Hello,

We are a small firm that builds survey equipment to order. Ports and the owners of subsea cables and pipelines keep asking us for an autonomous underwater vehicle that can stop and look. We expect to make about 20 a year. Each goes to a different customer, who may bring other instruments, so the instrument section must come apart from the rest.

The vehicle has to survey at 2 knots, hover, turn on the spot, and move sideways and vertically without headway. It must also sink and rise with its propellers stopped. For that it should make itself at least 0.3 kg heavy or light at any depth, and point its nose 30 degrees down as it sinks and up as it rises.

It works in sea water to 300 m (30 bar, IP68), and sometimes in fresh water; changing over must not mean opening the dry hull. We need 14 hours at an average 86 W from a 24 V supply. If power fails, it must come up by itself.

The hull is to be 155 mm in diameter, to sit in our existing cradles. Over everything, please stay within 3.3 m long, 300 mm wide and 450 mm high, and under 55 kg, so that two people can handle it.

It carries two side-scan arrays, each 470 x 50 x 22 mm, looking out to either side and 30 degrees down. It also carries a forward-looking sonar, a Doppler velocity log, an acoustic modem, satellite and Wi-Fi antennas and a strobe. The antennas must be protected alongside a boat. The crew will catch the vehicle with a hook at that same place, so it must hold 1,250 N upwards there.

Regards

---

**What the brief amounts to**

- At 300 m the sea presses with 30 bar, or 3 N/mm².
- The energy is 86 W x 14 h = 1,204 Wh.
- The instruments, computer, strobe and safety magnet draw about 38 W. That leaves 48 W for propulsion.
- At 2 knots (1.03 m/s) I assume a drag coefficient of 1 on the hull's frontal area: 0.5 x 1,025 x 1.03² x 0.0189 m² = 10 N, or 11 W of useful work. At an assumed 35% efficiency that is 30 W.
- The hook's 1,250 N is three times the weight of a 42 kg vehicle.

**1. Six thrusters, because fins do nothing at a standstill**

One stern propeller with rudders would cruise well but could not hover. I use two ducted stern thrusters, 66 mm either side of the axis, and four tunnel thrusters. One vertical and one sideways tunnel lie at each end, and each pair is 2,458 mm apart.

Thrusters outside the hull would be simpler. Two 92 mm housings beside a 155 mm hull make 339 mm, over the 300 mm limit. The tunnels therefore go through the flooded tail and nose, where they pierce no pressure wall.

All six use one flooded outrunner motor driving its propeller directly, rated 0.5 N m. There is no gearbox or shaft seal. The shaft runs in water-lubricated polymer bushes. I estimate 45 N from each stern unit, against the 10 N needed.

**2. A dry hull in three tubes**

Electronics sit aft, the battery in the middle and the payload forward. The tubes are wound carbon-epoxy, 155 mm outside and 145 mm inside.

- Buckling: 2 x 85,000 x (5/150)³ = 6.3 N/mm², or 63 bar against 30.
- Wall stress: 3 x 155 / (2 x 5) = 46.5 MPa. Ports raise it locally, so the ported tubes are ordered with a proof at 45 bar.

Aluminium tubes of this wall would also hold. They would weigh 11.2 kg against 6.4 kg, and the difference would come off the instruments.

Turned 6061-T6 rings are bonded into the tubes. Each joint is a 138 mm spigot with two 3.5 mm O-rings squeezed 20%, and radial M4 screws. The 16 mm aft end plate, taken as simply supported over its 124 mm recess, sees 1.24 x 3 x 62²/16² = 56 MPa before the holes are counted. Three times that at a hole is 168 MPa, against about 240 MPa yield.

**3. Oil moved by a piston to change buoyancy**

A piston of 80 mm bore pushes oil into a bladder in the flooded nose. A stroke of 68 mm each way moves 0.34 litre, or 0.35 kg.

- Force needed: 5,027 mm² x 3 = 15.1 kN.
- Force available: 15 N m on a 5 mm lead ball screw at 90% gives 2π x 15 x 0.9 / 0.005 = 17.0 kN.
- A 100 mm bore would be shorter, but needs 23.6 kN.
- A 60 mm bore needs a 242 mm stroke and about 0.2 m more hull.

The drive can reach 18.5 kN at a stop. The two-way bearing's static rating of 47 kN is 2.5 times that. A brake holds the piston without power.

**4. The battery is the pitch weight**

A separate 2 kg weight would have to travel 112 mm each way to do what the 5.6 kg battery does in 40 mm. The battery therefore slides on two 9.525 mm stainless rods.

A 10 x 2 self-locking screw gives 2π x 0.3 N m x 0.25 / 0.002 = about 235 N. The pack weighs 55 N even with the hull on end. With the centre of gravity an estimated 3.7 mm under the centre of buoyancy, tilt is atan(5.6 x 40 / (42 x 3.7)) = 55 degrees with the bladder half full.

**5. Coming up without power**

A 50 x 62 mm steel slug hangs on a live electromagnet in the tail. It weighs 0.83 kg in water. When the magnet's supply dies it falls, and the vehicle is 0.83 - 0.35 = 0.48 kg light even with the bladder empty. Zinc-plated mild steel may be left on the seabed.

**6. Sea and fresh water**

Eleven stainless plates, and three of half their thickness, lie on studs in the flooded ends. A whole one weighs 0.115 kg in water. Fresh water takes about 41 litres x 0.025 = 1.025 kg of lift. Four whole plates and a half one therefore come off each end, which makes 9 x 0.115 = 1.035 kg. Ten whole plates would make 1.15 kg, and trimming out the rest would leave the bladder only about 0.2 kg on the heavy side. Only the fairings come off.

**7. Antennas under two hoops**

Two hoops of 6.35 mm aluminium plate stand on clamps round the hull, joined at the top by a spacer where the hook catches. Their bars are 17 mm deep at the feet, where the clamps leave no more room, and 24 mm at the top. The load is nearer the aft clamp, which takes 69%: 431 N per hoop, or 862 N on one hoop if the hook lies hard against it. Even if the clamps gave no thrust along the hull, that hoop would see 862 x 125 mm / 602 mm³ = 179 MPa, against about 240 MPa yield. A bar 17 mm deep throughout would see 365 MPa.

**8. Processes for 20 a year**

- Fairings, ducts, propellers, liners, clamp stops and sonar carriers: sintered PA12. No tools are needed, and the shapes may curve and branch freely.
- Rings, bulkheads, piston and housing: turned 6061-T6, so their functions sit on diameters. Wet pieces are hard-anodised, except the painted bow ring, and the two bulkheads and the midship coupling carry zinc anodes.
- Clamps: milled from plate. Hoops: laser-cut, so they stay flat.
- Trays: laser-cut and bent 5052 sheet.
- Bought: tubes, motors, ball screw, bearings, battery, bladder, underwater connectors and instruments.

**9. Leads past a moving battery**

The trunk cable runs in a fixed conduit of 15 mm bore beside the battery. The battery's own leads have a rolling loop. Keyed plugs part at the hull joint. Thruster plugs are 16 mm across and pass the stern motor seats' 17.4 mm bores and 18 mm holes in the tunnel liners, so a thruster is changed without cutting its lead.

**Order of assembly**

1. Fit the bosses to the tubes; bond the rings in, and the sonar pads and clamp stops on.
2. Build six motors, then fit them in ducts and tunnel liners.
3. Build the buoyancy unit on the bow bulkhead; fill and bleed it.
4. Build the slide and payload tray on the midship coupling, and the aft tray on the aft bulkhead; put the battery in last, from below.
5. Slide the sets into their tubes, plug the leads and close the joints.
6. Prove the seals under vacuum through the relief valve.
7. Fit trim plates, wet plugs and fairings, then sonars, clamps and hoops.
8. Switch on, then put in the drop weight and strap its keeper on.

**Service**

- Battery: take off the hoops and the forward clamp, which covers the aft joint's screws. Open that joint, unplug the leads, and take out the earth screw on the spigot ring and the six screws at the battery tube's fore end. Draw the midship coupling with its slide out of the battery tube. Then unplug the pack, take out four screws and lower it between the rods.
- Instruments: take off the two side-scan carriers, which cover two of the joint's screws. The payload tube then parts from the coupling at one ring of six screws.

**Check against the brief**

- Hull 155 mm: met. It is bare for cradles from 0.96 to 1.42 m and 1.94 to 2.35 m from the stern; the buyer is to be asked whether theirs fit there.
- Envelope: met, at 2.93 m x 240 mm x 386 mm against 3.3 m x 300 mm x 450 mm.
- Mass under 55 kg: met at an estimated 42 kg; to be weighed after trim.
- 300 m, IP68: tubes, end plates and plunger hold by calculation. The plunger has only 12% in hand before seal friction. Its four M6 tie rods see 18,500 / (4 x 20.1) = 230 MPa at the drive's peak, so they are of cold-worked stainless A4-70, which yields at 450 MPa. The whole hull is to be tested under pressure.
- 14 hours at 86 W: not shown. A 1,200 Wh pack would give 13.95 h, so the 98 cells are of 3.5 Ah: 98 x 3.5 x 3.6 V = 1,235 Wh, or 14.4 h. That is under 3% in hand, less than cold and age take, so the pack is to be discharged at 86 W in cold water. It needs a fifth layer of cells, in a tube 66 mm longer: 119 cells, or 1,499 Wh.
- 2 knots, hovering, turning on the spot, sideways and vertical motion: to be tested.
- 0.3 kg heavy or light: met by calculation near the surface, with 0.35 kg each way from neutral trim in the sea. At 300 m the hull loses 2 x 46.5 / 85,000 x 36 = 0.04 litre in girth, which the denser water about makes up; its shortening is still to be worked out. In fresh water it makes itself 0.34 - (1.035 - 1.025) = 0.33 kg heavy, or 0.35 kg light. The full stroke against 30 bar is to be tested, because of seal friction.
- 30 degrees of pitch: met by calculation; the 3.7 mm is to be confirmed in the water.
- Rising without power: met by calculation, 0.48 kg light.
- Fresh water: met, with the dry hull shut.
- Side-scan arrays at 30 degrees down: met.
- Antennas protected: met; they reach 257 mm above the axis, between hoops that rise to 296 mm.
- 1,250 N upwards: met by calculation, even with the hook hard against one hoop and no thrust from the clamps, at 179 MPa.
- Separable instrument section: met, once the side-scan carriers are off. The buoyancy unit shares the payload tube, so it comes away with it or is drawn out at the bow end. The payload tray stays on the midship coupling, held by four screws.

**Trade-offs and open points**

- Nothing drives roll, and 3.7 mm of righting lever is little, so the roll in sideways motion must be calculated before release; the hoops' deeper tops cost 0.3 mm of it.
- The hook point lies about 0.74 m aft of the dry hull's middle, so a vehicle hoisted there hangs nose down. The pull then runs along the hull. The nylon stay, on a single M4 screw, backs only the aft clamp. With that clamp alone held, and 595 N upright on its foot, one hoop could see (1,250 x 192 - 595 x 70) / 610 = 325 MPa and bend for good. Two nylon stops are therefore bonded to the tube behind each clamp. With both clamps held I estimate 55 MPa. Without the clamps' grip, the bonds of one pair see at most 1,250 / (2 x 50 x 40) = 0.31 MPa, which is to be tested. Level lifts need slings.
- After dropping its weight the vehicle floats tail up. With the bladder empty, I estimate the strobe stays about 0.6 m under water. The antennas are under too, so finding it stays open: a beacon must be added at the tail.
- The drop weight must be fitted after switching on and removed before switching off. On deck a keeper must hold it, or a dead supply would drop 1 kg of steel on someone's foot. The keeper isn't in the model yet and has to be added: a hook-and-loop strap, 50 mm wide and 0.6 m long, that comes in the box and is drawn tight round the tail under the weight. A lanyard from its free end to the boat peels it off at launch, as it would stop the ascent.

**Next steps**

Release waits for the changes, calculations and tests named above, and for the keeper, stay, clamp stops, clamps and hoops to be loaded, the last four with the hull both level and nose down.

design.py (build123d, millimetres) builds the pieces and their assembly, and ends with product, the parts list, where each made piece names the folder of its shop programs. Its other words: bodies: what moves as one, the first standing still; joins: how the copies of a body hold; joints: a tree, each at 0 in the pose drawn; stops: copies that meet at the end of a range; couples: gears, screws, belts and cables; cables: drawn only; order: each copy with the way it comes from, and how far; show: about six seconds of the product at work; yearly: how many are made in a year; spec: the ratings, loads, sizes and flows of such a product; drives: what moves each axis; balances: it walks, flies, swims or balances; unit: two parts of one bought reducer or screw. Part 1 of 5:

FILE: design.py
"""Hovering survey AUV, 155 mm class: twin stern thrusters, four tunnel thrusters, sliding battery, oil bladder.

X runs forward from the tips of the stern thrusters. Angles round the hull count from starboard (0) over the top (90).
"""
import functools
import math
from typing import NamedTuple

from build123d import *


# ---------------------------------------------------------------- hull
HULL_D, WALL = 155, 5
HULL_R = HULL_D / 2
TUBE_BORE = HULL_D - 2 * WALL
AXIS_Z = 90  # the hull's axis above the floor
X_SEAM, X_AFT, X_MID, X_BOW, X_NOSE = 230, 455, 1431, 2350, 2925
X_SEAM_TOP = 280  # the tail's seam runs round the sway tunnel's mouth, and from here over top and bottom
X_JOINT = 953  # the joint under the forward frame clamp
BAND, FLANGE = 22, 4
EDGE_BREAK = 0.3  # on the rims of the bulkheads' flanges and round both faces of the hoops
RING_LENGTH, SLEEVE_END, SLEEVE_D = 60, 40, TUBE_BORE - 0.2  # bonded into the tube's H9 bore with a glue line of 0.1 to 0.15
LEAD_IN, LEAD_IN_D = 5, 143  # the cone at a sleeve's end lifts the foot of a tray or slide into its bore
INDEX_D, INDEX_R, INDEX_ANGLE, INDEX_PROUD, INDEX_NOTCH = 3, 74.3, 240, 3, 5  # a pin clocks each ring to its tube and its spigot
PRY_WIDTH, PRY_DEPTH = 9.525, 2  # two notches in each ring's mouth take a screwdriver's blade
SEAL_BORE, SPIGOT_D, SPIGOT_LENGTH = 138, 137.9, 44  # 138 H8/f7
GROOVE_D, GROOVE_WIDTH, GROOVES, CORD = 132.4, 4.8, (23, 33), 3.5  # two O-rings, squeezed 20%
MOUTH_BORE, LAND_D, LAND_END = 140, 139.8, 15  # the O-rings pass the screw holes without touching them
PASSAGE_D, WAIST_D, WAIST_END = 115, 111, 17  # through the couplings; the waist leaves 4 of wall under the wet screw holes
SKIRT_D, SKIRT_LENGTH, RECESS_D = TUBE_BORE - 0.6, 24, 124
AFT_PLATE, BOW_PLATE = 16, 18  # the bulkheads' thickness
RING_SCREW_X, RING_SCREW_SEAT, RING_ANGLES = 11, 77.2, range(30, 360, 60)
FAIRING_SCREW_X, TAIL_SCREW_SEAT, DIAGONALS = 15, 76.5, range(45, 360, 90)
NOSE_SCREW_SEAT, NOSE_ANGLES = 75.3, range(0, 360, 45)
FACE_SCREW_R = 62  # trays and slide on the couplings' faces
PORT_ANGLES, PORT_SEAT, BAND_ANODE = (45, 135), 76.5, 8
AFT_PORT_R, AFT_PORTS = 42, (0, 45, 135, 180, 90)  # four thrusters and the drop magnet
BOW_PORT_R, BOW_PORTS = 50, (339, 21, 159, 201, 63)  # two thrusters, obstacle sonar, velocity log, probe; seen from the bow
# Each lock ring stands clear of its bulkhead's recess, with 16 or more for a finger on either side
WET_THREAD, WET_SOCKET, WET_PLUG_D = 14, 56, 16
WET_PLUG, PLUG_WAY_D = WET_SOCKET + 38, WET_PLUG_D + 2  # a lead's way through a wall passes its plug
# A boss seals on an O-ring under its head, and is drawn on to its seat by a nut M16 x 1.5 inside the hull
BOSS_SEAT, BOSS_HEAD_D, BOSS_HEAD, BOSS_D, BOSS_SHANK, BOSS_PITCH = 76.2, 28, 4, 16, 13, 1.5
BOSS_SEAL_BORE, BOSS_CORD, BOSS_GROOVE_WIDTH, BOSS_GROOVE_DEPTH = 19, 2, 2.7, 1.5  # squeezed 25%
BOSS_RELIEF, BOSS_RELIEF_D, BOSS_NUT_SEAT = 2.5, 13.9, 69.5
BOSS_TOP = BOSS_SEAT + BOSS_HEAD
AFT_TUBE = (X_AFT + BAND, X_JOINT - BAND)
BATTERY_TUBE = (X_JOINT + FLANGE, X_MID - 1.5 * BAND)
PAYLOAD_TUBE = (X_MID + 1.5 * BAND, X_BOW - BAND)

# ---------------------------------------------------------------- tail and nose
CONE = [(70, 14), (80, 25), (91, 33.5), (107, 44), (123, 52.5), (141, 59.8), (160, 65.8), (190, 73), (210, 76.2), (X_SEAM, HULL_R)]  # x, radius
CONE_ROOM = [(88, 24), (107, 37.5), (123, 46.5), (141, 54), (160, 60.3), (190, 67.8), (210, 71.2), (X_SEAM, TUBE_BORE / 2)]
SCOOP = [(69, 45), (88, 43), (112, 34), (134, 18), (146, 0)]  # the inlet of a stern thruster, about its axis
STRAKE = [(66, 116, 15), (105, 112, 15), (145, 100, 14), (180, 88, 13), (213, 79, 12)]  # x, half span, root thickness
STRAKE_EDGE = 6
FORK_X, FORK_R, FORK_GAP, FORK_WIDTH, FORK_ROOT = 34, 20, 20, 40, 62
PAD_PITCH, PAD_RECESS = 19, 2  # the thruster's pad of four M3
THRUSTER_Y = 66
X_AFT_HEAVE, X_AFT_SWAY, X_BOW_SWAY = 197, 303, 2761
X_BOW_HEAVE = 2655
MOUTH_D, TUNNEL_D, LINER_D, LINER_SCREW_PITCH, LINER_SCREW_ANGLE, LINER_SCREW_SEAT = 88, 86, 92, 56, 45, 74.5
LINER_GAP, SADDLE_DEPTH = 0.35, 13.5
CONE_SCREW_ANGLE, CONE_SCREW_SEATS = 47, (57.2, 71.2, LINER_SCREW_SEAT)  # two degrees wider on the cone, to stay out of the tunnel's bore
TAB_X, LINK_X, LINK_ANGLES = 215, 249, (62, 118, 242, 298)
VENT_X, VENT_LENGTH, VENT_WIDTH, VENT_ANGLES = 322, 34, 4, (74, 106, 254, 286)
# x, half width, bottom, top, height of the widest line, fullness of the upper half
NOSE = [(X_BOW + FLANGE, HULL_R, -HULL_R, HULL_R, 0, 2), (2700, HULL_R, -HULL_R, HULL_R, 0, 2), (2770, HULL_R, -HULL_R, 84, 0, 2),
        (2840, HULL_R, -HULL_R, 89, 2, 2.05), (2885, 76, -58, 89, 12, 2.1), (X_NOSE, 71, -14, 83, 24, 2.2)]
NOSE_ROOM_END, NOSE_FRONT_WALL = 2835, 20
KEEL_X, KEEL = 2580, [(-30, 210, 68), (-60, 198, 62), (-81, 178, 54), (-89, 165, 48)]  # z, half length, half width
KEEL_Z = KEEL[-1][0]
LOG_X, LOG_D, LOG_HEIGHT, LOG_FLANGE_D, LOG_SCREW_R = 2530, 60, 30, 82, 35.5  # velocity log
LOOK_Z, LOOK_SIZE, LOOK_EAR_Y = 36, (50, 76, 32), 44  # obstacle sonar
PROBE_X, PROBE_SEAT, PROBE_WALL, PROBE_BODY = 2385, HULL_R - 0.5, 4, 4
NOSE_VENT_X, NOSE_VENT_PITCH, NOSE_VENT_ANGLES, EYE_X, EYE_SEAT, EYE_COLLAR_D = 2625, 63, (32, 148), 2905, 84.5, 20
EYE_GRIP, EYE_PLATE, EYE_PLATE_SHEET, EYE_BLOCK = 16.5, 24, 7.94, 34  # the eye's M8 goes through a block into a tapped plate
GUARD_WIDTH, GUARD_TOP, GUARD_BOTTOM, GUARD_BAR, GUARD_SHEET = 156, -8, -88, 9, 4.76
# Two bolts hold the guard's top through the nose's front wall, and a third its bottom bar to a skeg
GUARD_SCREW_Y, GUARD_SCREW_Z, GUARD_PLATE, SKEG_WIDTH, SKEG_X, SKEG_SCREW_Z, SKEG_NUT_DEPTH = 14, 5, (44, 16), 16, 2810, -80, 18

# ---------------------------------------------------------------- drop weight in the tail
# It hangs on a live magnet and weighs 0.83 kg in the water: without power, and with its bladder empty, the vehicle is then 0.48 kg light.
DROP_X, DROP_D, DROP_LENGTH, DROP_BOTTOM, DROP_MAGNET_D, DROP_MAGNET_LENGTH = 377, 50, 62, -73, 32, 22
WELL_BORE, WELL_WALL, WELL_BRIDGE, WELL_ROOF, WELL_ANGLES = DROP_D + 3, 2.5, 16, 5, (240, 300)
DROP_TOP = DROP_BOTTOM + DROP_LENGTH
MAGNET_TOP = DROP_TOP + DROP_MAGNET_LENGTH

# ---------------------------------------------------------------- thrusters, along their own axis from the tail cone's tip
DUCT_OUTSIDE = [(21, 42), (38, 43.8), (53, 45.2), (60.5, 44.6), (64, 42.2)]
DUCT_INSIDE = [(21, 39.8), (38, 38.4), (53, 38.3), (60.5, 39.3), (64, 41.4)]
TAIL_CONE = [(0, 0.8), (9, 7.6), (20, 15), (32, 19)]
PAD_Z = THRUSTER_Y - FORK_WIDTH / 2
HUB_D, PROP_REAR, ROTOR_REAR, ROTOR_FRONT, ROTOR_D, ROTOR_BORE = 38, 34.5, 37, 58, 34, 28
STATOR, STATOR_D, STEM_D, STEM_END = (44, 57), 27, 11, 41
BASE_REAR, BASE_FRONT, PILOT_FRONT, PILOT_D, SPIDER_FRONT, CAP_TIP = 59, 64, 66, 17, 72, 116
SHAFT_D, SHAFT_START, SHAFT_END, BUSH_D, COLLAR_X, COLLAR_LENGTH = 4.97, 34.8, 74, 7, 67.1, 6
BUSH_BORE = 5.08  # closes to 5 E10 when the bush is pressed in, and leaves room for its swell in water
CLIP_GROOVE_D, CLIP_GROOVE_WIDTH, CLIP_THICK = 3.2, 0.65, 0.6  # DIN 6799: holds the rotor against reverse thrust
CAP_SCREW_Y, CAP_SCREW_SEAT, LEAD_Z, LEAD_SLOT, PROP_SCREW_Y = 13, 79, 13, 5.556, 9
CAP_WELL_D, CAP_WELL_END = 6.2, 88  # ahead of this the cap's screw wells lie open sideways, so that their walls end 1.7 thick
ARM_SCREW_X, ARM_SCREW_SEAT, ARM_TOP = 56.5, 43.2, 41
PROP_X, PROP_PITCH, STERN_PROP_D, TUNNEL_PROP_D = 45, 62, 74.5, 83
TUNNEL_SHIFT, LINER_LEAD_X = 60, 81  # the motor's station that lies on the hull's axis, and where its lead leaves the tunnel

# ---------------------------------------------------------------- frame, mast and payload
CLAMP_X, CLAMP_WIDTH, CLAMP_LINER, CLAMP_WALL, CLAMP_GAP = (541, 944), 25, 1, 6, 4
CLAMP_R = HULL_R + CLAMP_LINER
LUG_Y, LUG_R, LUG_THICK, LUG_BOLT_Y, CLAMP_FILLET = 106, 10, 8, 94, 5
SADDLE_WIDTH, SADDLE_TOP, FOOT_Z = 50, 101, 92
HOOP_SHEET, HOOP_BAR, HOOP_TOP_BAR, HOOP_TOP, HOOP_SLOPES, HOOP_BENDS, SPACER_X, SPACER_D = 6.35, 17, 24, 284, (70, 39), (55, 110), 666, 12
STAY_X, STAY_WIDTH, STAY_TOP, STAY_SCREW_SEAT = 414, 28, 90, 91
CLAMP_STOP, CLAMP_STOP_ANGLES = (50, 40), (60, 120)  # bonded on the aft tube behind each clamp
MAST_X, MAST_PITCH, MAST_TOP, COLUMN_D, MAST_WEB, MAST_RIB_D, MAST_FOOT, MAST_FOOT_TOP = 686, 68, 155, 26, 14, 18, (100, 34), 89
COLUMNS = [MAST_X + k * MAST_PITCH for k in (-1, 0, 1)]
MAST_SCREWS, MAST_SCREW_Z, MAST_STEM_D = (-49, -19, 19, 49), 142, 16
ANTENNA_TOP, STROBE_TOP = 257, 224
SWITCH_X, SWITCH_PAD_D = 1570, 54
MODEM_X, PLINTH_D, PLINTH_TOP, MODEM_D, MODEM_TOP = 1780, 94, 85, 52, 129
SONAR_X, SONAR_LENGTH, SONAR_WIDTH, SONAR_FACE, SONAR_ANGLES = 1680, 520, 74, 119, (-30, 210)
SONAR_CORNER, SONAR_VENT_X, SONAR_VENT_R = 8, 175, 86
ARRAY_SIZE, ARRAY_SCREW_X, ARRAY_SCREW_SEAT, SONAR_BAY, SONAR_BAY_PITCH = (470, 50, 22), 175, 110, 90, 100
SONAR_PORT_X = SONAR_BAY_PITCH  # its nut lies ahead of the payload tray
SONAR_PAD, SONAR_PAD_THICK, SONAR_PAD_TOP, SONAR_PAD_NUT = (70, 56), 2.5, 90, 81  # bonded on the unpierced tube

# ---------------------------------------------------------------- battery slide
SLIDE_TRAVEL, SLIDE_LEAD, SLIDE_Z = 40, 2, 40
ROD_D, ROD_Y, ROD_Z, BUFFER = 9.525, 58, 2, 4
SLIDE_PLATE, SLIDE_PLATE_D, SLIDE_FOOT = 4.76, 136, 10
# The rods stand in bored sockets in the plate's two cheeks. Outside the tube they carry the battery with 90 MPa, and the sockets with 35.
CHEEK, CHEEK_Y, ROD_SOCKET, ROD_SOCKET_D = 15.88, 50, 12, 9.55
X_SLIDE_FRONT = X_MID - BAND / 2 - SPIGOT_LENGTH
X_SLIDE_REAR = X_JOINT + 29
X_CHEEKS = X_SLIDE_FRONT - CHEEK
ROD_LENGTH = X_CHEEKS + ROD_SOCKET - X_SLIDE_REAR - SLIDE_FOOT + 4
CELL_D, CELL_PITCH, LAYER, LAYERS = 18.2, 18.6, 66, 4
PACK_LENGTH, CRADLE_END, CRADLE_R = LAYER * LAYERS, 8, 68
CRADLE_LENGTH = PACK_LENGTH + 2 * CRADLE_END
CRADLE_WAY, CRADLE_WAY_Y, CRADLE_WAY_Z, CRADLE_LIP_Z = (40, 50), 39, 47, 29  # the lip outside each cable way ends 2.5 thick
X_BATTERY = (X_SLIDE_REAR + SLIDE_FOOT + X_CHEEKS) / 2
RAIL_SIZE, RAIL_Y, RAIL_Z = 10, 56, 16
PACK_BOX, PACK_BOX_Z, PACK_PLUG, PACK_PLUG_X, PACK_PLUG_EAR_Y = (110, 36, 10), 25.4, (30, 20, 18), -104, 14
PACK_TOP = PACK_BOX_Z + PACK_BOX[2]
PACK_SCREWS, NUT_SCREW_Y = [(-53, -30), (53, -30)], 11
BLOCK_LENGTH, BLOCK_SIZE, BLOCK_SCREW_Y = 36, (48, 26), 18
GAUGE_Z, GAUGE_THREAD, SWITCH_AT = -36, 7.5, (-45, 12)
LIMIT_SWITCH_LENGTH, LIMIT_SETBACK = 24, 1.5  # behind its buffers' seats, each switch trips just before the carriage meets them
WAY_Y, WAY_Z, CONDUIT_D, CONDUIT_WALL = 32, 35.5, 17.462, 1.2  # the trunk's conduit lies to port, the battery's leads to starboard
CONDUIT_LENGTH = X_SLIDE_FRONT - X_SLIDE_REAR
# The sockets of trunk and battery stand in the spigot ring's mouth: side, panel thread, lock ring's thread, nut across flats.
JOINT_SOCKETS = {"Trunk": (1, 20, 23, 24), "Battery": (-1, 24, 27, 28)}
SOCKET_Y, SOCKET_Z, SOCKET_THREAD, SOCKET_NOSE, PLUG_END, PANEL, PANEL_NUT = 20, 22, 10, 20, 80, 7, 3
X_SOCKETS = X_JOINT - SPIGOT_LENGTH + 2

# ---------------------------------------------------------------- buoyancy unit: 80 bore x 136 stroke = 0.68 litre
BORE, STROKE, PLUNGER_LEAD = 80, 136, 5
PLUNGER_STOP = STROKE / 2 + 2  # the piston stops on a face, 2 past each of its switches
CYLINDER_D, CYLINDER_LENGTH, NECK_LENGTH = 88.9, 379, 12
X_DRY = X_BOW - SPIGOT_LENGTH
X_HOUSING = X_DRY - CYLINDER_LENGTH
PISTON_LENGTH, PISTON_HEAD, RAM_D, PIN_X, PIN_D, PIN_ANGLES = 197, 26, 64, 20, 8, (90, 270)
SCREW_D, NUT_D, NUT_LENGTH, NUT_FLANGE, NUT_FLANGE_D, NUT_FLATS, NUT_PCD = 25, 40, 41, 10, 62, 48, 51  # DIN 69051 nut for a 25 x 5 screw
NUT_ANGLES = (0, 45, 135, 180, 225, 315)
X_PISTON = X_DRY - NECK_LENGTH - PLUNGER_STOP - PISTON_LENGTH
OIL_GROOVE_D, PISTON_SEAL_X, PISTON_BAND_X, NECK_SEAL_X = 74.3, 187, 175, 4
TIE_R, TIE_LENGTH, TIE_DEPTH = 51, 410, 9
PIN_HEAD_D, PIN_HEAD = 13, 5.5
STROKE_SWITCH_ANGLE, STROKE_SWITCH_FACE, STROKE_SWITCH_NOSE = 45, (12, 7), 10
SENSING_GAP, SENSING_LEAD = 0.8, 3.5  # a stroke switch trips this far before the guide pin's head stands in front of it
HOUSING_FLANGE, HOUSING_FLANGE_D, HOUSING_D, HOUSING_LENGTH, MOTOR_SCREW_R = 12, 116, 62, 75, 26
BLADDER_D, BLADDER_LENGTH, CAGE_D, CAGE_LENGTH, CAGE_FOOT_R, CAGE_FEET = 56, 218, 78, 232, 52, (0, 90, 180, 270)

# ---------------------------------------------------------------- trays and electronics
TRAY_SHEET, TRAY_WIDTH, TRAY_RIM, TRAY_BEND, TRAY_Z, TRAY_FOOT, TRAY_SCREW_Y = 3.04, 120, 16, 3.2, -30, 14, 30
TRAY_BRACKET, TRAY_BRACKET_D, BRACKET_ROWS = 19.05, 136, (5, 14)
DECK_Z = TRAY_Z + TRAY_SHEET
X_AFT_TRAY, AFT_TRAY_LENGTH = X_AFT + SPIGOT_LENGTH, 408
X_PAYLOAD_TRAY, PAYLOAD_TRAY_LENGTH = X_MID + BAND / 2 + SPIGOT_LENGTH, 276
BOARD_THICK, BOARD_LIFT, BOARD_EDGE = 1.6, 6, 5
POWER_BOARD, CONTROL_BOARD, BOW_BOARD = (110, 100), (60, 100), (96, 100)
POWER_BOARD_X, CONTROL_BOARD_X, BOW_BOARD_X = 151, 238, 80
TRUNK_FUSE_AT = (26, 36)  # its holder has a peg in the power board
# The boards' sockets, from their middles.
POWER_SOCKETS = {"bus": (6, 16), "return": (6, -8), "bow thrusters": (44, 30), "pack": (48, 12), "charge": (21.5, 19.5), "hull switch": (33, -45),
                 "control": (-12, -33), "precharge": (-24, -44), "computer": (-2, -44), "trunk": (14, -45), **{f"thruster {k}": (-47, 20 * k - 50) for k in (1, 2, 3, 4)}}
CONTROL_SOCKETS = {"supply": (-23, -30), "contactor": (7, -45), "strobe": (-5, -45), "thrusters": (-11, 45), "leak": (2, 45), "foot leak": (13, 45),
                   "depth": (-25, 33), "magnet": (-25, 19), "precharge": (-25, 7), "reserve": (25.5, -3), "computer": (25, -14), "pack": (25, -24), "trunk": (25, -33)}
BOW_SOCKETS = {"supply": (-41, -30), "slide motor": (-42, -13), "slide sensors": (-43, 6), "leak": (-43, 19), "trunk": (-43, 30),
               "plunger motor": (-20, -45), "sonar": (0, -45), "modem": (10, -45), "log": (20, -45), "obstacle sonar": (30, -45),
               "stroke": (-24, 45), "probe": (-13, 45), "attitude": (-1, 45), "network": (11, 45), "pulses": (22, 45),
               "hull switch": (19, 34), "stop line": (19, 26), "slide leak": (-31, 31), "bow leak": (18, -8),
               "thrusters": (37, 0), "thruster 5": (39.5, 31), "thruster 6": (39.5, -31)}
# Units on the trays: length, width, height, and their places from the tray's aft end. Sonar and modem units hang underneath.
SPEED_CONTROLLER, AFT_CONTROLLERS, BOW_CONTROLLERS = (60, 24, 12), [(62, y) for y in (-39, -13, 13, 39)], [(162, y) for y in (41, -41)]
COMPUTER, COMPUTER_AT = (90, 52, 26), (315, -27.5)
CONTACTOR, CONTACTOR_AT = (56, 36, 40), (298, 31)
RESERVE, RESERVE_AT = (74, 32, 17), (378, 0)  # it lies across the tray
NETWORK_SWITCH, NETWORK_SWITCH_AT = (56, 44, 14), (162, 0)
SONAR_UNIT, SONAR_UNIT_AT = (130, 56, 24), (97, 0)
MODEM_UNIT, MODEM_UNIT_AT = (110, 44, 22), (221, 0)
UNIT_EAR, UNIT_BASE = 4, 3.5
GROMMET_X, GROMMET_D, FOOT_GROMMET_AT, DECK_WAYS, DECK_WAY_D = 25, 8, (386, 43), [(208, y) for y in (-40, 40)], 14
# A leak probe lies at each end of each bay, 4.5 above the tube's floor: 0.13 litre at most wets one, at any pitch.
LEAK_Z, LEAK_D, LEAK_LENGTH, LEAK_STUD = -60, 16, 10, 4
# The compass lies on a shelf at the bow bulkhead, 390 or more from every motor and speed controller and 100 from the ball screw.
ATTITUDE_UNIT, ATTITUDE_UNIT_AT = (50, 32, 16), (-38, 0)
SHELF_LENGTH, SHELF_WIDTH, SHELF_Z, SHELF_LEG, SHELF_SCREW_Y, SHELF_SCREW_Z = 66, 36, 46, 19, 12, 59

# ---------------------------------------------------------------- trim
# With all its plates, and 0.85 kg of leads and parts on the boards, it floats neutral in sea water, its weight 3.7 mm under its buoyancy,
# and level with the battery some 4 mm aft of its middle.
# The plates lie on studs in the flooded tail and nose; in the water a whole one weighs 0.115 kg, and fresh water wants four and a half off each end.
WEIGHT_SIZE, WEIGHT_SCREW_X, AFT_WEIGHTS = (57, 31.75, 34.925), 15, (180,)
TRIM_SHEET, TRIM_PLATES, TRIM_HALVES, TRIM_RADII, TRIM_HALF_ANGLE, TRIM_SPACER = 12.7, (4, 7), (1, 2), (41, 61), 38, 10
FLOAT_SIZE, FLOAT_X, FLOAT_SEAT, FLOAT_ANGLES = (135, 56, 25), 195, 40, (45, 135)  # foam on the bladder's cage, from the bulkhead's floor
TRIM_STUDS, TRIM_STUD_DEPTH, TRIM_STUD_R, TRIM_STUD_ANGLES = (90, 130), 7, 51, (246, 294)


# ================================================================ helpers
UP = (Align.CENTER, Align.CENTER, Align.MIN)
DOWN = (Align.CENTER, Align.CENTER, Align.MAX)
AHEAD = (Align.MIN, Align.CENTER, Align.CENTER)
FORE, AFT, PORT, STARBOARD, ABOVE, BELOW = (1, 0, 0), (-1, 0, 0), (0, 1, 0), (0, -1, 0), (0, 0, 1), (0, 0, -1)
TAP_DRILL = {3: 2.5, 4: 3.3, 5: 4.2, 6: 5, 8: 6.8, 10: 8.5}
PITCH = {3: 0.5, 4: 0.7, 5: 0.8, 6: 1, 8: 1.25, 10: 1.5}


def ray(angle):
    return Vector(0, -math.cos(math.radians(angle)), math.sin(math.radians(angle)))


def round_hull(x, angle, r):
    return Vector(x, 0, 0) + ray(angle) * r


def facing(point, way):
    """A place whose Z points along way, out of the work."""
    return Location(Plane(point, x_dir=PORT if abs(Vector(way).X) > 0.9 else FORE, z_dir=way))


def radial(x, angle, r):
    return facing(round_hull(x, angle, r), ray(angle))


class Drilled(NamedTuple):
    """Holes of one kind: the drill and its depth, a thread and its depth, a flat bottom or a countersink."""
    places: list
    d: float
    depth: float
    thread: int = 0
    thread_depth: float = 0
    flat: bool = False
    countersink: float = 0


def tapped(places, size, depth):
    return Drilled(places, TAP_DRILL[size], depth + 2 * PITCH[size], size, depth)


def sink(places, d, depth, above=0):
    """Round pockets under the places, in the piece that is being built."""
    with Locations(*[place * Pos(0, 0, above) for place in places]):
        Cylinder(d / 2, depth + above, align=DOWN, mode=Mode.SUBTRACT)


def drill(holes):
    for hole in holes:
        sink(hole.places, hole.d, hole.depth)
        if hole.thread:
            sink(hole.places, hole.thread, hole.thread_depth)
        if not hole.flat:
            with Locations(*[place * Pos(0, 0, -hole.depth) for place in hole.places]):
                Cone(0, hole.d / 2, 0.3 * hole.d, align=DOWN, mode=Mode.SUBTRACT)
        if hole.countersink:
            with Locations(*hole.places):
                Cone(0, hole.countersink / 2, hole.countersink / 2, align=DOWN, mode=Mode.SUBTRACT)


def rod(d, start, end, y=0, z=0, mode=Mode.ADD):
    """A cylinder along X, in the piece that is being built."""
    with Locations(facing((start, y, z), FORE)):
        Cylinder(d / 2, end - start, align=UP, mode=mode)


class Turned(NamedTuple):
    """A piece turned about X: outside and bore as (x, diameter) with x rising; grooves as (x, width, root diameter)."""
    outside: list
    bore: list = []
    grooves: list = []


def half_section(shape):
    bore = shape.bore or [(shape.outside[0][0], 0), (shape.outside[-1][0], 0)]
    with BuildSketch() as section:
        Polygon(*[(x, d / 2) for x, d in bore + shape.outside[::-1]], align=None)
        for x, width, root in shape.grooves:
            with Locations((x, root / 2)):
                Rectangle(width, 10, align=Align.MIN, mode=Mode.SUBTRACT)
    return section.sketch


def curved_section(curve, run_on=0):
    """The area between the X axis and a smooth curve through (x, radius), which may run on straight."""
    (x0, r0), (x1, r1) = curve[0], curve[-1]
    corners = [(x1, r1), (x1 + run_on, r1), (x1 + run_on, 0), (x0, 0), (x0, r0)]
    with BuildSketch() as section:
        with BuildLine():
            Spline(*curve)
            Polyline(*dict.fromkeys(corners))
        make_face()
    return section.sketch


def grown(curve, by):
    return [(x, r + by) for x, r in curve]


# ================================================================ pressure hull
def seal_grooves(mouth, way=1):
    return [(mouth + way * x - GROOVE_WIDTH * (way < 0), GROOVE_WIDTH, GROOVE_D) for x in GROOVES]


def spigot(mouth, way=1):
    """A spigot's outline from its shoulder over the screws' land to its tip, with lead-ins."""
    steps = [(0, LAND_D), (LAND_END, LAND_D), (LAND_END + 1, SPIGOT_D), (SPIGOT_LENGTH - 2, SPIGOT_D), (SPIGOT_LENGTH, SPIGOT_D - 1.5)]
    return [(mouth + way * x, d) for x, d in steps][::way]


def passage(mouth, way=1):
    """A spigot's bore, from its waist to its tip."""
    steps = [(WAIST_END, WAIST_D), (WAIST_END + 2, PASSAGE_D), (SPIGOT_LENGTH - 0.5, PASSAGE_D), (SPIGOT_LENGTH, PASSAGE_D + 1)]
    return [(mouth + way * x, d) for x, d in steps][::way]


def sleeve_outside(start, end):
    return [(start, SLEEVE_D), (end - 0.3, SLEEVE_D), (end, SLEEVE_D - 0.6)]


def sleeve_bore(start, end):
    return [(start, SEAL_BORE), (end - LEAD_IN, SEAL_BORE), (end, LEAD_IN_D)]


def index_spot(x, way, ring_way=1):
    """Where the pin of a ring lies whose bore runs ring_way."""
    return facing(round_hull(x, 270 + ring_way * (INDEX_ANGLE - 270), INDEX_R), way)


def ring_screw_threads(x, depth=8):
    return tapped([radial(x, angle, LAND_D / 2) for angle in RING_ANGLES], 4, depth)


def fairing_screw_threads(angles):
    return tapped([radial(-FAIRING_SCREW_X, angle, SKIRT_D / 2) for angle in angles], 4, 12.5)


def face_screws(x, way, angles=DIAGONALS):
    return [facing(round_hull(x, angle, FACE_SCREW_R), way) for angle in angles]


PIN_SEAT_D, PIN_HOLE_D = INDEX_D + 0.1, INDEX_D + 0.2  # an index pin is bonded in the first, and slips into the second
END_RING = Turned([(0, HULL_D - 0.6), (0.3, HULL_D), (BAND, HULL_D)] + sleeve_outside(BAND, RING_LENGTH),
                  [(0, MOUTH_BORE + 1), (0.5, MOUTH_BORE), (LAND_END + 1.5, MOUTH_BORE)] + sleeve_bore(LAND_END + 4.5, RING_LENGTH))
END_RING_HOLES = [Drilled([radial(RING_SCREW_X, angle, HULL_R) for angle in RING_ANGLES], 4.5, 10, countersink=9.6), Drilled([index_spot(0, AFT)], PIN_SEAT_D, BAND + 1)]
SPIGOT_RING = Turned(spigot(0, -1) + [(0, HULL_D), (FLANGE, HULL_D)] + sleeve_outside(FLANGE, SLEEVE_END),
                     passage(0, -1) + [(0, WAIST_D)] + sleeve_bore(10, SLEEVE_END), seal_grooves(0, -1))
BOND_SCREW = face_screws(-SPIGOT_LENGTH, AFT, [90])  # for the lead that ties this joint to the coupling's anode
SPIGOT_RING_HOLES = [ring_screw_threads(-RING_SCREW_X), tapped(BOND_SCREW, 4, 10),
                     Drilled([index_spot(0, AFT)], PIN_SEAT_D, FLANGE + 1), Drilled([index_spot(0, AFT, -1)], PIN_HOLE_D, FLANGE + 1)]
COUPLING_END = BAND / 2 + SPIGOT_LENGTH
COUPLING = Turned(spigot(-BAND / 2, -1) + [(-BAND / 2, HULL_D), (BAND / 2, HULL_D)] + spigot(BAND / 2),
                  passage(-BAND / 2, -1) + passage(BAND / 2), seal_grooves(-BAND / 2, -1) + seal_grooves(BAND / 2))
COUPLING_HOLES = [ring_screw_threads(-BAND / 2 - RING_SCREW_X), ring_screw_threads(BAND / 2 + RING_SCREW_X),
                  tapped(face_screws(-COUPLING_END, AFT) + face_screws(COUPLING_END, FORE, (225, 315)), 4, 9),
                  Drilled([radial(0, angle, HULL_R) for angle in (*PORT_ANGLES, 270)], 20, HULL_R - PORT_SEAT, flat=True),
                  tapped([radial(0, angle, PORT_SEAT) for angle in PORT_ANGLES], 10, 25), tapped([radial(0, 270, PORT_SEAT)], 4, 8),
                  Drilled([index_spot(-BAND / 2, AFT, -1), index_spot(BAND / 2, FORE)], PIN_HOLE_D, INDEX_PROUD + 1)]
WET_END = -FLANGE - SKIRT_LENGTH
FLANGE_RIM = [(-FLANGE, HULL_D - 2 * EDGE_BREAK), (EDGE_BREAK - FLANGE, HULL_D), (-EDGE_BREAK, HULL_D), (0, HULL_D - 2 * EDGE_BREAK)]
BULKHEAD_OUTSIDE = [(WET_END, SKIRT_D - 2), (WET_END + 1, SKIRT_D), (-FLANGE, SKIRT_D)] + FLANGE_RIM + spigot(0)
AFT_FLOOR, BOW_FLOOR, NECK_END = SPIGOT_LENGTH - AFT_PLATE, SPIGOT_LENGTH - BOW_PLATE, SPIGOT_LENGTH + NECK_LENGTH


def recess(floor, end):
    return [(WET_END, RECESS_D + 2), (WET_END + 1, RECESS_D), (floor, RECESS_D), (floor, 0), (end, 0)]


def on_floor(floor, r, angles):
    """Places on a bulkhead's wet side."""
    return [facing(round_hull(floor, angle, r), AFT) for angle in angles]


def bulkhead_holes(floor, fairing_angles):
    return [ring_screw_threads(RING_SCREW_X, 10), fairing_screw_threads(fairing_angles), Drilled([index_spot(-FLANGE, AFT)], PIN_HOLE_D, FLANGE + 1),
            tapped(on_floor(floor, TRIM_STUD_R, TRIM_STUD_ANGLES), 5, TRIM_STUD_DEPTH + 1.5)]


AFT_BULKHEAD = Turned(BULKHEAD_OUTSIDE, recess(AFT_FLOOR, SPIGOT_LENGTH), seal_grooves(0))
AFT_SOCKETS, DEPTH_PORT = on_floor(AFT_FLOOR, AFT_PORT_R, AFT_PORTS), facing((AFT_FLOOR, 0, 0), AFT)
AFT_ANODE, BOW_ANODE = on_floor(AFT_FLOOR, BOW_PORT_R, [332]), on_floor(BOW_FLOOR, CAGE_FOOT_R, [118])
AFT_BULKHEAD_HOLES = [*bulkhead_holes(AFT_FLOOR, DIAGONALS), tapped(AFT_SOCKETS + [DEPTH_PORT], 10, AFT_PLATE + 3.5),
                      tapped(face_screws(SPIGOT_LENGTH, FORE, (225, 315)), 4, 8), tapped(AFT_ANODE, 4, 8)]
BOW_BULKHEAD = Turned(BULKHEAD_OUTSIDE + [(SPIGOT_LENGTH, BORE - 0.1), (NECK_END - 1, BORE - 0.1), (NECK_END, BORE - 1.1)],
                      recess(BOW_FLOOR, NECK_END), seal_grooves(0) + [(SPIGOT_LENGTH + NECK_SEAL_X, GROOVE_WIDTH, OIL_GROOVE_D)])
NOSE_SOCKETS, CAGE_SCREWS = on_floor(BOW_FLOOR, BOW_PORT_R, BOW_PORTS), on_floor(BOW_FLOOR, CAGE_FOOT_R, CAGE_FEET)
OIL_PORT, BOW_LEAK_PROBE = facing((BOW_FLOOR, 0, 0), AFT), facing((SPIGOT_LENGTH, 0, LEAK_Z), FORE)
BOW_BULKHEAD_HOLES = [
    *bulkhead_holes(BOW_FLOOR, NOSE_ANGLES), tapped(NOSE_SOCKETS, 10, BOW_PLATE + 3.5), tapped(CAGE_SCREWS + BOW_ANODE, 4, 8),
    Drilled([OIL_PORT], TAP_DRILL[10], BOW_PLATE + NECK_LENGTH + 1, 10, 16), tapped([BOW_LEAK_PROBE], 4, LEAK_STUD + 2),
    tapped([facing(round_hull(SPIGOT_LENGTH, angle, TIE_R), FORE) for angle in DIAGONALS], 6, TIE_DEPTH + 2),
    tapped([facing((SPIGOT_LENGTH, side * SHELF_SCREW_Y, SHELF_SCREW_Z), FORE) for side in (-1, 1)], 4, 8.5)]


BOSS_THREAD_END = BOSS_NUT_SEAT + 0.5 - BOSS_SEAT
HULL_BOSS = Turned([(-BOSS_SHANK, BOSS_D - 2.2), (1.1 - BOSS_SHANK, BOSS_D), (0, BOSS_D), (0, BOSS_HEAD_D - 0.4), (BOSS_HEAD - 0.5, BOSS_HEAD_D - 0.4), (BOSS_HEAD, BOSS_HEAD_D - 1.4)],
                   grooves=[(BOSS_THREAD_END, BOSS_RELIEF, BOSS_RELIEF_D)])
HULL_BOSS_HOLES = [tapped([facing((BOSS_HEAD, 0, 0), FORE)], 10, BOSS_HEAD + BOSS_SHANK + 3.5)]
AFT_BOSSES = [(x, 90) for x in COLUMNS]
PAYLOAD_BOSSES = [(SWITCH_X, 90), (MODEM_X, 90)] + [(SONAR_X + SONAR_PORT_X, angle) for angle in SONAR_ANGLES]


def tube_holes(tube, bosses):
    return [Drilled([radial(x - tube[0], angle, HULL_R) for x, angle in bosses], BOSS_HEAD_D, HULL_R - BOSS_SEAT, flat=True),
            Drilled([radial(x - tube[0], angle, BOSS_SEAT) for x, angle in bosses], BOSS_D + 0.2, WALL + 1)]


AFT_TUBE_HOLES, PAYLOAD_TUBE_HOLES = tube_holes(AFT_TUBE, AFT_BOSSES), tube_holes(PAYLOAD_TUBE, PAYLOAD_BOSSES)


def turned_piece(shape, holes=()):
    with BuildPart() as piece:
        revolve(half_section(shape), Axis.X)
        drill(holes)
    return piece.part


def hull_tube(span, holes=()):
    """Wound carbon-epoxy, as its winder delivers it: bore off the mandrel, ends faced, ports and index notches cut."""
    length = span[1] - span[0]
    with BuildPart() as tube:
        with BuildSketch(Plane.YZ):
            Circle(HULL_R)
            Circle(TUBE_BORE / 2, mode=Mode.SUBTRACT)
        extrude(amount=length)
        drill(holes)
        with Locations(*[radial(x, 270 + way * (INDEX_ANGLE - 270), INDEX_R) for x, way in ((0, 1), (length, -1))]):
            Box(2 * INDEX_NOTCH, PIN_SEAT_D, 2 * WALL, mode=Mode.SUBTRACT)
    return tube.part


def make_aft_tube():
    return hull_tube(AFT_TUBE, AFT_TUBE_HOLES)


def make_battery_tube():
    return hull_tube(BATTERY_TUBE)


def make_payload_tube():
    return hull_tube(PAYLOAD_TUBE, PAYLOAD_TUBE_HOLES)


def make_end_ring():
    with BuildPart() as ring:
        revolve(half_section(END_RING), Axis.X)
        Box(2 * PRY_DEPTH, HULL_D + 2, PRY_WIDTH, mode=Mode.SUBTRACT)
        drill(END_RING_HOLES)
    return ring.part


def make_spigot_ring():
    return turned_piece(SPIGOT_RING, SPIGOT_RING_HOLES)


def make_hull_coupling():
    return turned_piece(COUPLING, COUPLING_HOLES)


def make_aft_bulkhead():
    return turned_piece(AFT_BULKHEAD, AFT_BULKHEAD_HOLES)


def make_bow_bulkhead():
    return turned_piece(BOW_BULKHEAD, BOW_BULKHEAD_HOLES)


def make_hull_boss():
    with BuildPart() as boss:
        revolve(half_section(HULL_BOSS), Axis.X)
        with BuildSketch(Plane.YZ):
            Circle(BOSS_SEAL_BORE / 2 + BOSS_GROOVE_WIDTH)
            Circle(BOSS_SEAL_BORE / 2, mode=Mode.SUBTRACT)
        extrude(amount=BOSS_GROOVE_DEPTH, mode=Mode.SUBTRACT)
        drill(HULL_BOSS_HOLES)
    return boss.part


def make_boss_saddle():
    """Gives a boss's nut a flat seat on the tube's bore, and keeps its brass off the carbon"""
    with BuildPart() as saddle:
        with BuildSketch(Plane.XY.offset(BOSS_NUT_SEAT)):
            Circle(BOSS_HEAD_D / 2)
            Circle(BOSS_D / 2 + 0.25, mode=Mode.SUBTRACT)
        extrude(amount=WALL)
        rod(TUBE_BORE, -BOSS_HEAD_D, BOSS_HEAD_D, mode=Mode.INTERSECT)
    return saddle.part


# ================================================================ flooded ends
def liner_screws(x, axis, turn=LINER_SCREW_ANGLE, seats=(LINER_SCREW_SEAT,) * 3):
    """The eight screws round the two mouths of a tunnel whose axis lies at that angle; seats: the aft, side and fore ones' radii."""
    aft, beside, fore = seats
    spots = [(-LINER_SCREW_PITCH, 0, aft), (LINER_SCREW_PITCH, 0, fore), (0, -turn, beside), (0, turn, beside)]
    return [radial(x + dx, axis + end + angle, r) for dx, angle, r in spots for end in (0, 180)]


CONE_LINER_SCREWS = liner_screws(X_AFT_HEAVE, 90, CONE_SCREW_ANGLE, CONE_SCREW_SEATS)
SLOPE_SCREWS = CONE_LINER_SCREWS[:2]  # longer, for the cone's sloping wall
# The barrel's tabs under the cone: the screw's place, and where the tab joins the barrel.
TABS = [(TAB_X, angle, X_SEAM + 1) for angle in (0, 180)] + [(LINK_X, angle, X_SEAM_TOP) for angle in LINK_ANGLES]
TAB_SCREWS = [radial(x, angle, TAIL_SCREW_SEAT) for x, angle, _ in TABS]
TAB_INSERTS = [radial(x, angle, 71) for x, angle, _ in TABS]
TAIL_SCREWS = [radial(X_AFT - FAIRING_SCREW_X, angle, TAIL_SCREW_SEAT) for angle in DIAGONALS]
NOSE_SCREWS = [radial(X_BOW + FAIRING_SCREW_X, angle, NOSE_SCREW_SEAT) for angle in NOSE_ANGLES]
PAD_SPOTS = [(FORK_X + PAD_PITCH / 2 * dx, PAD_PITCH / 2 * dz) for dx, dz in ((-1, 0), (0, 1), (1, 0), (0, -1))]
PAD_SCREWS = [facing((x, side * (FORK_GAP / 2 + PAD_RECESS), z), (0, -side, 0)) for side in (-1, 1) for x, z in PAD_SPOTS]
LOG_SCREWS = [facing((LOG_X + way * LOG_SCREW_R, 0, KEEL_Z + 3), BELOW) for way in (-1, 1)]
LOOK_SCREWS = [facing((X_NOSE - 3, way * LOOK_EAR_Y, LOOK_Z), FORE) for way in (-1, 1)]
PROBE, PROBE_SHOULDER = radial(PROBE_X, 90, PROBE_SEAT), facing((PROBE_X, 0, PROBE_SEAT - PROBE_WALL), BELOW)
EYE, EYE_PLATE_Z = radial(EYE_X, 90, EYE_SEAT), EYE_SEAT - EYE_GRIP - EYE_PLATE_SHEET
GUARD_SCREWS = [(-GUARD_SCREW_Y, GUARD_SCREW_Z), (GUARD_SCREW_Y, GUARD_SCREW_Z), (0, SKEG_SCREW_Z)]
GUARD_SCREW_PLACES = [facing((X_NOSE + GUARD_SHEET, y, z), FORE) for y, z in GUARD_SCREWS]
SKEG_NUT = facing((X_NOSE - SKEG_NUT_DEPTH, 0, SKEG_SCREW_Z), AFT)
WELL_SCREWS = [radial(DROP_X, angle, LINER_SCREW_SEAT) for angle in WELL_ANGLES]
STERN_WAYS = [Plane((98, side * 52, -7.5), x_dir=ABOVE, z_dir=(-2, side, 0)) for side in (-1, 1)]


def screw_wells(places, head, shank):
    sink(places, head, 0, above=30)
    sink(places, shank, 7)


def screw_pad(x, angle):
    """The raised pad round a fairing screw."""
    with BuildPart() as pad:
        for r, length, width in ((HULL_R - 3, 28, 22), (HULL_R + 1.6, 17, 12)):
            with BuildSketch(Plane(radial(x, angle, r))):
                SlotOverall(length, width)
        loft()
    return pad.part


def vents(x):
    for angle in VENT_ANGLES:
        with BuildSketch(Plane(radial(x, angle, HULL_R - 8))) as slot:
            SlotOverall(VENT_LENGTH, VENT_WIDTH)
        extrude(slot.sketch.faces(), 30, dir=ray(angle), mode=Mode.SUBTRACT)


def tunnel_mouths(x, axis):
    sink([radial(x, axis, 120)], MOUTH_D, 240)


@functools.cache
def cone_room(gap):
    """The room inside the tail, less a gap; it runs on into the barrel."""
    with BuildPart() as room:
        revolve(curved_section(grown(CONE_ROOM, -gap), X_AFT_SWAY - X_SEAM), Axis.X)
    return room.part


def scoops(grow):
    with BuildPart() as pair:
        revolve(curved_section([(x + grow * (x - SCOOP[0][0]) / 50, r + grow * (r > 0)) for x, r in SCOOP]), Axis.X)
    return [Pos(0, side * THRUSTER_Y, 0) * pair.part for side in (-1, 1)]

def strake_section(x, span, root):
    with BuildSketch(Plane.YZ.offset(x)) as section:
        edge = STRAKE_EDGE / 2
        with BuildLine():
            for side in (-1, 1):
                ThreePointArc((side * (span - edge), edge), (side * span, 0), (side * (span - edge), -edge))
                ThreePointArc((edge - span, side * edge), (0, side * root * 0.75), (span - edge, side * edge))
        make_face()
    return section.sketch


def ahead_of_seam(gap):
    with BuildPart() as side:
        with BuildSketch(Plane.XZ):
            with Locations((X_AFT_SWAY, 0)):
                Circle(X_AFT_SWAY - X_SEAM + gap)
            with Locations((X_SEAM_TOP - gap, 0)):
                Rectangle(X_AFT, 2 * HULL_D, align=(Align.MIN, Align.CENTER))
        extrude(amount=HULL_D, both=True)
    return side.part


def make_tail_cone():
    with BuildPart() as room:
        add(cone_room(0))
        add(scoops(4), mode=Mode.SUBTRACT)
    with BuildPart() as cone:
        revolve(curved_section(CONE, X_SEAM_TOP - X_SEAM), Axis.X)
        add(ahead_of_seam(0.3), mode=Mode.SUBTRACT)
        add([screw_pad(LINK_X, angle) for angle in LINK_ANGLES])
        add(scoops(0), mode=Mode.SUBTRACT)
        loft([strake_section(*row) for row in STRAKE])
        with BuildSketch(Plane.XZ):  # the fork that carries the ducts
            with Locations((FORK_X + 32, 0)):
                SlotCenterToCenter(64, 2 * FORK_R)
        extrude(amount=FORK_WIDTH / 2, both=True)
        with BuildSketch(Plane.XY):
            with Locations((FORK_ROOT - 40, 0)):
                SlotOverall(80, FORK_GAP)
        extrude(amount=FORK_R + 1, both=True, mode=Mode.SUBTRACT)
        with BuildSketch(Plane.XZ):
            with Locations((FORK_X + 4, 0)):
                SlotCenterToCenter(8, 2 * FORK_R - 11)
        extrude(amount=FORK_GAP / 2 + PAD_RECESS, both=True, mode=Mode.SUBTRACT)
        sink(PAD_SCREWS, 3.4, FORK_R / 2)
        with Locations(*[(0, side * THRUSTER_Y, 0) for side in (-1, 1)]):  # the strakes clear the thrusters' caps and arms
            add(cap_body(1.5), mode=Mode.SUBTRACT)
            with Locations(facing((BASE_FRONT, 0, 0), FORE)):
                Cone(31, 22, SPIDER_FRONT + 1 - BASE_FRONT, align=UP, mode=Mode.SUBTRACT)
        with Locations(*[radial(TAB_X, angle, HULL_R - 4) for angle in (0, 180)]):
            Cone(10, 6.5, 6.5, align=UP)
        add(room.part, mode=Mode.SUBTRACT)
        with BuildSketch(*[way.offset(16) for way in STERN_WAYS]):  # the thrusters' cable ways lie open under the strakes
            SlotCenterToCenter(6, PLUG_WAY_D)
        extrude(amount=-68, mode=Mode.SUBTRACT)
        for side in (-1, 1):
            with BuildSketch(Plane.XY):
                with Locations((104, side * 13)):
                    SlotOverall(14, VENT_WIDTH)
            extrude(amount=60, both=True, mode=Mode.SUBTRACT)
        tunnel_mouths(X_AFT_HEAVE, 90)
        screw_wells(CONE_LINER_SCREWS, 7.4, 3.9)
        screw_wells(TAB_SCREWS, 8.2, 4.5)
    return cone.part


def make_tail_barrel():
    with BuildPart() as tabs:
        for x, angle, root in TABS:
            with Locations(radial(x - 9, angle, 68)):
                Box(root + 16 - x, 16, 12, align=AHEAD)
        add(cone_room(0.3), mode=Mode.INTERSECT)
        with Locations(*[radial(root, angle, 68) for _, angle, root in TABS]):
            Box(7, 16, 12, align=AHEAD)
        rod(126, TAB_X - 10, X_AFT_SWAY, mode=Mode.SUBTRACT)
    with BuildPart() as barrel:
        rod(HULL_D, TAB_X, X_AFT - FLANGE)
        chamfer(barrel.edges().filter_by(GeomType.CIRCLE), 0.6)
        add([screw_pad(X_AFT - FAIRING_SCREW_X - 4, angle) for angle in DIAGONALS])
        rod(TUBE_BORE, TAB_X, X_AFT, mode=Mode.SUBTRACT)
        add(ahead_of_seam(0), mode=Mode.INTERSECT)
        add(tabs.part)
        sink(TAB_INSERTS, 5, 9, above=1.2)
        tunnel_mouths(X_AFT_SWAY, 0)
        vents(VENT_X)
        sink([radial(DROP_X, 270, HULL_R + 1)], WELL_BORE + 1, 16)  # the drop weight's way out
        screw_wells(liner_screws(X_AFT_SWAY, 0) + WELL_SCREWS, 7.4, 3.9)
        screw_wells(TAIL_SCREWS, 8.2, 4.5)
    return barrel.part


def make_drop_well():
    """Guides the drop weight out of the tail at any pitch. Its bridge carries the magnet, and lets the water in behind the weight."""
    outer = WELL_BORE / 2 + WELL_WALL
    with BuildPart() as well:
        with Locations((DROP_X, 0, -HULL_R)):
            Cylinder(outer, HULL_R + MAGNET_TOP + WELL_ROOF, align=UP)
        with BuildSketch(Plane((DROP_X, 0, DROP_TOP - 4))):
            with GridLocations(WELL_BRIDGE + 2 * outer, 0, 2, 1):
                Rectangle(2 * outer, 3 * outer)
        extrude(amount=2 * DROP_MAGNET_LENGTH, mode=Mode.SUBTRACT)
        with Locations(*WELL_SCREWS):
            Box(13, 14, SADDLE_DEPTH + 4, align=DOWN)
        rod(TUBE_BORE - 2 * LINER_GAP, X_AFT_SWAY, X_AFT, mode=Mode.INTERSECT)
        sink([Pos(DROP_X, 0, MAGNET_TOP)], WELL_BORE, HULL_D)
        sink([Pos(DROP_X, 0, MAGNET_TOP + WELL_ROOF)], 5.5, WELL_ROOF)
        sink(WELL_SCREWS, 2.7, 10.2)
    return well.part


DROP_WEIGHT = Turned([(0, DROP_D - 2), (1, DROP_D), (DROP_LENGTH - 2, DROP_D), (DROP_LENGTH, DROP_D - 4)])


def make_drop_weight():
    """Plain steel, as it may be left on the bed; its faced top is the magnet's armature."""
    return turned_piece(DROP_WEIGHT)


def nose_row(x):
    """The nose's sizes at x, on curves through its rows that never overshoot them."""
    k = min(sum(row[0] <= x for row in NOSE), len(NOSE) - 1) - 1
    rates = [[(b - a) / (q[0] - p[0]) for a, b in zip(p, q)] for p, q in zip(NOSE, NOSE[1:])]
    slopes = [rates[0], *([2 * a * b / (a + b) if a * b > 0 else 0 for a, b in zip(p, q)] for p, q in zip(rates, rates[1:])), rates[-1]]
    step = NOSE[k + 1][0] - NOSE[k][0]
    t = (x - NOSE[k][0]) / step
    return [(1 + 2 * t) * (1 - t) ** 2 * a + t * (1 - t) ** 2 * step * p + t * t * (3 - 2 * t) * b + t * t * (t - 1) * step * q
            for a, b, p, q in zip(NOSE[k], NOSE[k + 1], slopes[k], slopes[k + 1])]


def nose_section(x, half, bottom, top, mid, fullness):
    points = []
    for k in range(24):
        across, up = math.sin(k * math.pi / 12), -math.cos(k * math.pi / 12)
        power, high = (fullness, top - mid) if up > 0 else (2, mid - bottom)
        reach = (abs(across) ** power + abs(up) ** power) ** (-1 / power)
        points.append(Vector(x, half * reach * across, mid + high * reach * up))
    return Face(Wire([Edge.make_spline(points, periodic=True, parameters=list(range(25)))]))


def make_nose():
    start, front = NOSE[0][0], range(NOSE_ROOM_END - 2, X_NOSE - NOSE_FRONT_WALL + 1, 12)
    with BuildPart() as keel:
        for z, length, width in KEEL:
            with BuildSketch(Plane.XY.offset(z)):
                with Locations((KEEL_X, 0)):
                    Ellipse(length, width)
        loft()
    with BuildPart() as nose:
        loft([nose_section(*nose_row(start + (X_NOSE - start) * k / 26)) for k in range(27)])
        add(keel.part)
        with BuildSketch(Plane.XZ):  # the skeg takes a push on the guard's bottom bar straight into the shell
            Polygon((SKEG_X, WALL - HULL_R), (X_NOSE - 40, GUARD_BOTTOM), (X_NOSE, GUARD_BOTTOM), (X_NOSE, GUARD_TOP), (SKEG_X, GUARD_TOP), align=None)
        extrude(amount=SKEG_WIDTH / 2, both=True)
        revolve(half_section(Turned([(start, TUBE_BORE + 1.6), (start + 0.8, TUBE_BORE), (NOSE_ROOM_END, TUBE_BORE)])), Axis.X, mode=Mode.SUBTRACT)
        loft([nose_section(x, half - WALL - 1, bottom + WALL + 1, top - WALL - 1, *rest) for x, half, bottom, top, *rest in map(nose_row, front)], mode=Mode.SUBTRACT)
        with Locations((EYE_X, 0, EYE_SEAT - 1)):
            Box(EYE_BLOCK, EYE_BLOCK, EYE_GRIP + EYE_PLATE_SHEET + 2, align=DOWN)
        with Locations((EYE_X + EYE_PLATE / 2 + 0.3, 0, EYE_SEAT - EYE_GRIP)):
            Box(EYE_BLOCK, EYE_PLATE + 0.6, EYE_PLATE_SHEET + 0.4, align=(Align.MAX, Align.CENTER, Align.MAX), mode=Mode.SUBTRACT)
        tunnel_mouths(X_BOW_HEAVE, 90)
        tunnel_mouths(X_BOW_SWAY, 0)
        sink([facing((LOG_X, 0, KEEL_Z), BELOW)], LOG_D + 1, 40, above=1)
        sink([facing((LOG_X, 0, KEEL_Z), BELOW)], LOG_FLANGE_D + 1, 6, above=1)
        with Locations((X_NOSE, 0, LOOK_Z)):
            Box(2 * LOOK_SIZE[0], LOOK_SIZE[1] + 1, LOOK_SIZE[2] + 1, mode=Mode.SUBTRACT)
            Box(12, 2 * LOOK_EAR_Y + 13, 15, mode=Mode.SUBTRACT)
        sink(LOG_SCREWS + LOOK_SCREWS, 2.7, 14.5)
        sink(GUARD_SCREW_PLACES, 5.5, 33)
        with Locations(SKEG_NUT):
            Box(SKEG_WIDTH + 2, NUTS[5][0] + 0.4, NUTS[5][1] + 0.4, align=UP, mode=Mode.SUBTRACT)
        sink([PROBE, PROBE_SHOULDER], 13, 0, above=2)
        sink([radial(PROBE_X, 90, HULL_R)], 6.4, 8)
        sink([radial(x, angle, 100) for x in (2400, 2570, 2860) for angle in (106, 254)], 5, 42)  # vents and drains
        sink([radial(NOSE_VENT_X + k * NOSE_VENT_PITCH / 2, angle, HULL_R) for k in (-3, -1, 1, 3) for angle in NOSE_VENT_ANGLES], 5, 8, above=5)
        sink([EYE], EYE_COLLAR_D + 1, 0, above=8)
        sink([EYE], 8.4, EYE_BLOCK)
        screw_wells(liner_screws(X_BOW_HEAVE, 90) + liner_screws(X_BOW_SWAY, 0), 7.4, 3.9)
        screw_wells(NOSE_SCREWS, 8.2, 4.5)
    return nose.part


def make_nose_guard():
    half, low = GUARD_WIDTH / 2, GUARD_BOTTOM + GUARD_BAR
    with BuildPart() as guard:
        with BuildSketch(Plane.YZ) as outline:
            with Locations((0, (GUARD_TOP + GUARD_BOTTOM) / 2)):
                Rectangle(GUARD_WIDTH, GUARD_TOP - GUARD_BOTTOM)
            with Locations((0, GUARD_TOP)):
                Rectangle(48, 42)
            inner, high, shift = half - GUARD_BAR, GUARD_TOP - GUARD_BAR, 0.7 * GUARD_BAR
            Polygon((shift - inner, low), (inner - shift, low), (0, high - shift), align=None, mode=Mode.SUBTRACT)
            for side in (-1, 1):
                Polygon(*[(side * inner, low + shift), (side * inner, high), (side * shift, high)][::side], align=None, mode=Mode.SUBTRACT)
            with Locations((0, SKEG_SCREW_Z)):
                Rectangle(SKEG_WIDTH, 2 * (SKEG_SCREW_Z - GUARD_BOTTOM))
            fillet(outline.vertices(), 2)
            with Locations(*GUARD_SCREWS):
                Circle(2.75, mode=Mode.SUBTRACT)
        extrude(amount=GUARD_SHEET)
    return guard.part


GUARD_PLATE_HOLES = [tapped([Pos(side * GUARD_SCREW_Y, 0, GUARD_SHEET) for side in (-1, 1)], 5, GUARD_SHEET + 2)]
EYE_PLATE_HOLES = [tapped([Pos(0, 0, EYE_PLATE_SHEET)], 8, EYE_PLATE_SHEET + 3)]


def nut_plate_blank(*size):
    with BuildSketch() as blank:
        RectangleRounded(*size, 3)
    return blank.sketch


def nut_plate(size, sheet, holes):
    """A tapped plate that spreads its bolts' pull over the nylon"""
    with BuildPart() as plate:
        extrude(nut_plate_blank(*size), sheet)
        drill(holes)
    return plate.part


def make_guard_plate():
    return nut_plate(GUARD_PLATE, GUARD_SHEET, GUARD_PLATE_HOLES)


def make_eye_plate():
    return nut_plate((EYE_PLATE, EYE_PLATE), EYE_PLATE_SHEET, EYE_PLATE_HOLES)


# ================================================================ thrusters
MOTOR_BASE = Turned([(STEM_END, STEM_D - 1), (STEM_END + 0.5, STEM_D), (STATOR[1], STEM_D), (STATOR[1], 14), (BASE_REAR, 14), (BASE_REAR, HUB_D - 0.6), (BASE_REAR + 0.3, HUB_D),
                     (BASE_FRONT, HUB_D), (BASE_FRONT, PILOT_D), (PILOT_FRONT - 0.5, PILOT_D), (PILOT_FRONT, PILOT_D - 1)],
                    [(STEM_END, BUSH_D), (PILOT_FRONT, BUSH_D)])
MOTOR_BASE_HOLES = [tapped([facing((BASE_FRONT, way * CAP_SCREW_Y, 0), FORE) for way in (-1, 1)], 3, 6.5)]
PROP_SHAFT = Turned([(SHAFT_START, SHAFT_D - 0.6), (SHAFT_START + 0.3, SHAFT_D), (SHAFT_END - 0.3, SHAFT_D), (SHAFT_END, SHAFT_D - 0.6)],
                    grooves=[(ROTOR_REAR - CLIP_GROOVE_WIDTH, CLIP_GROOVE_WIDTH, CLIP_GROOVE_D)])
SHAFT_FLAT, SHAFT_FLAT_X = 2, COLLAR_X + 0.5
CAP_SCREWS = [facing((CAP_SCREW_SEAT, way * CAP_SCREW_Y, 0), FORE) for way in (-1, 1)]
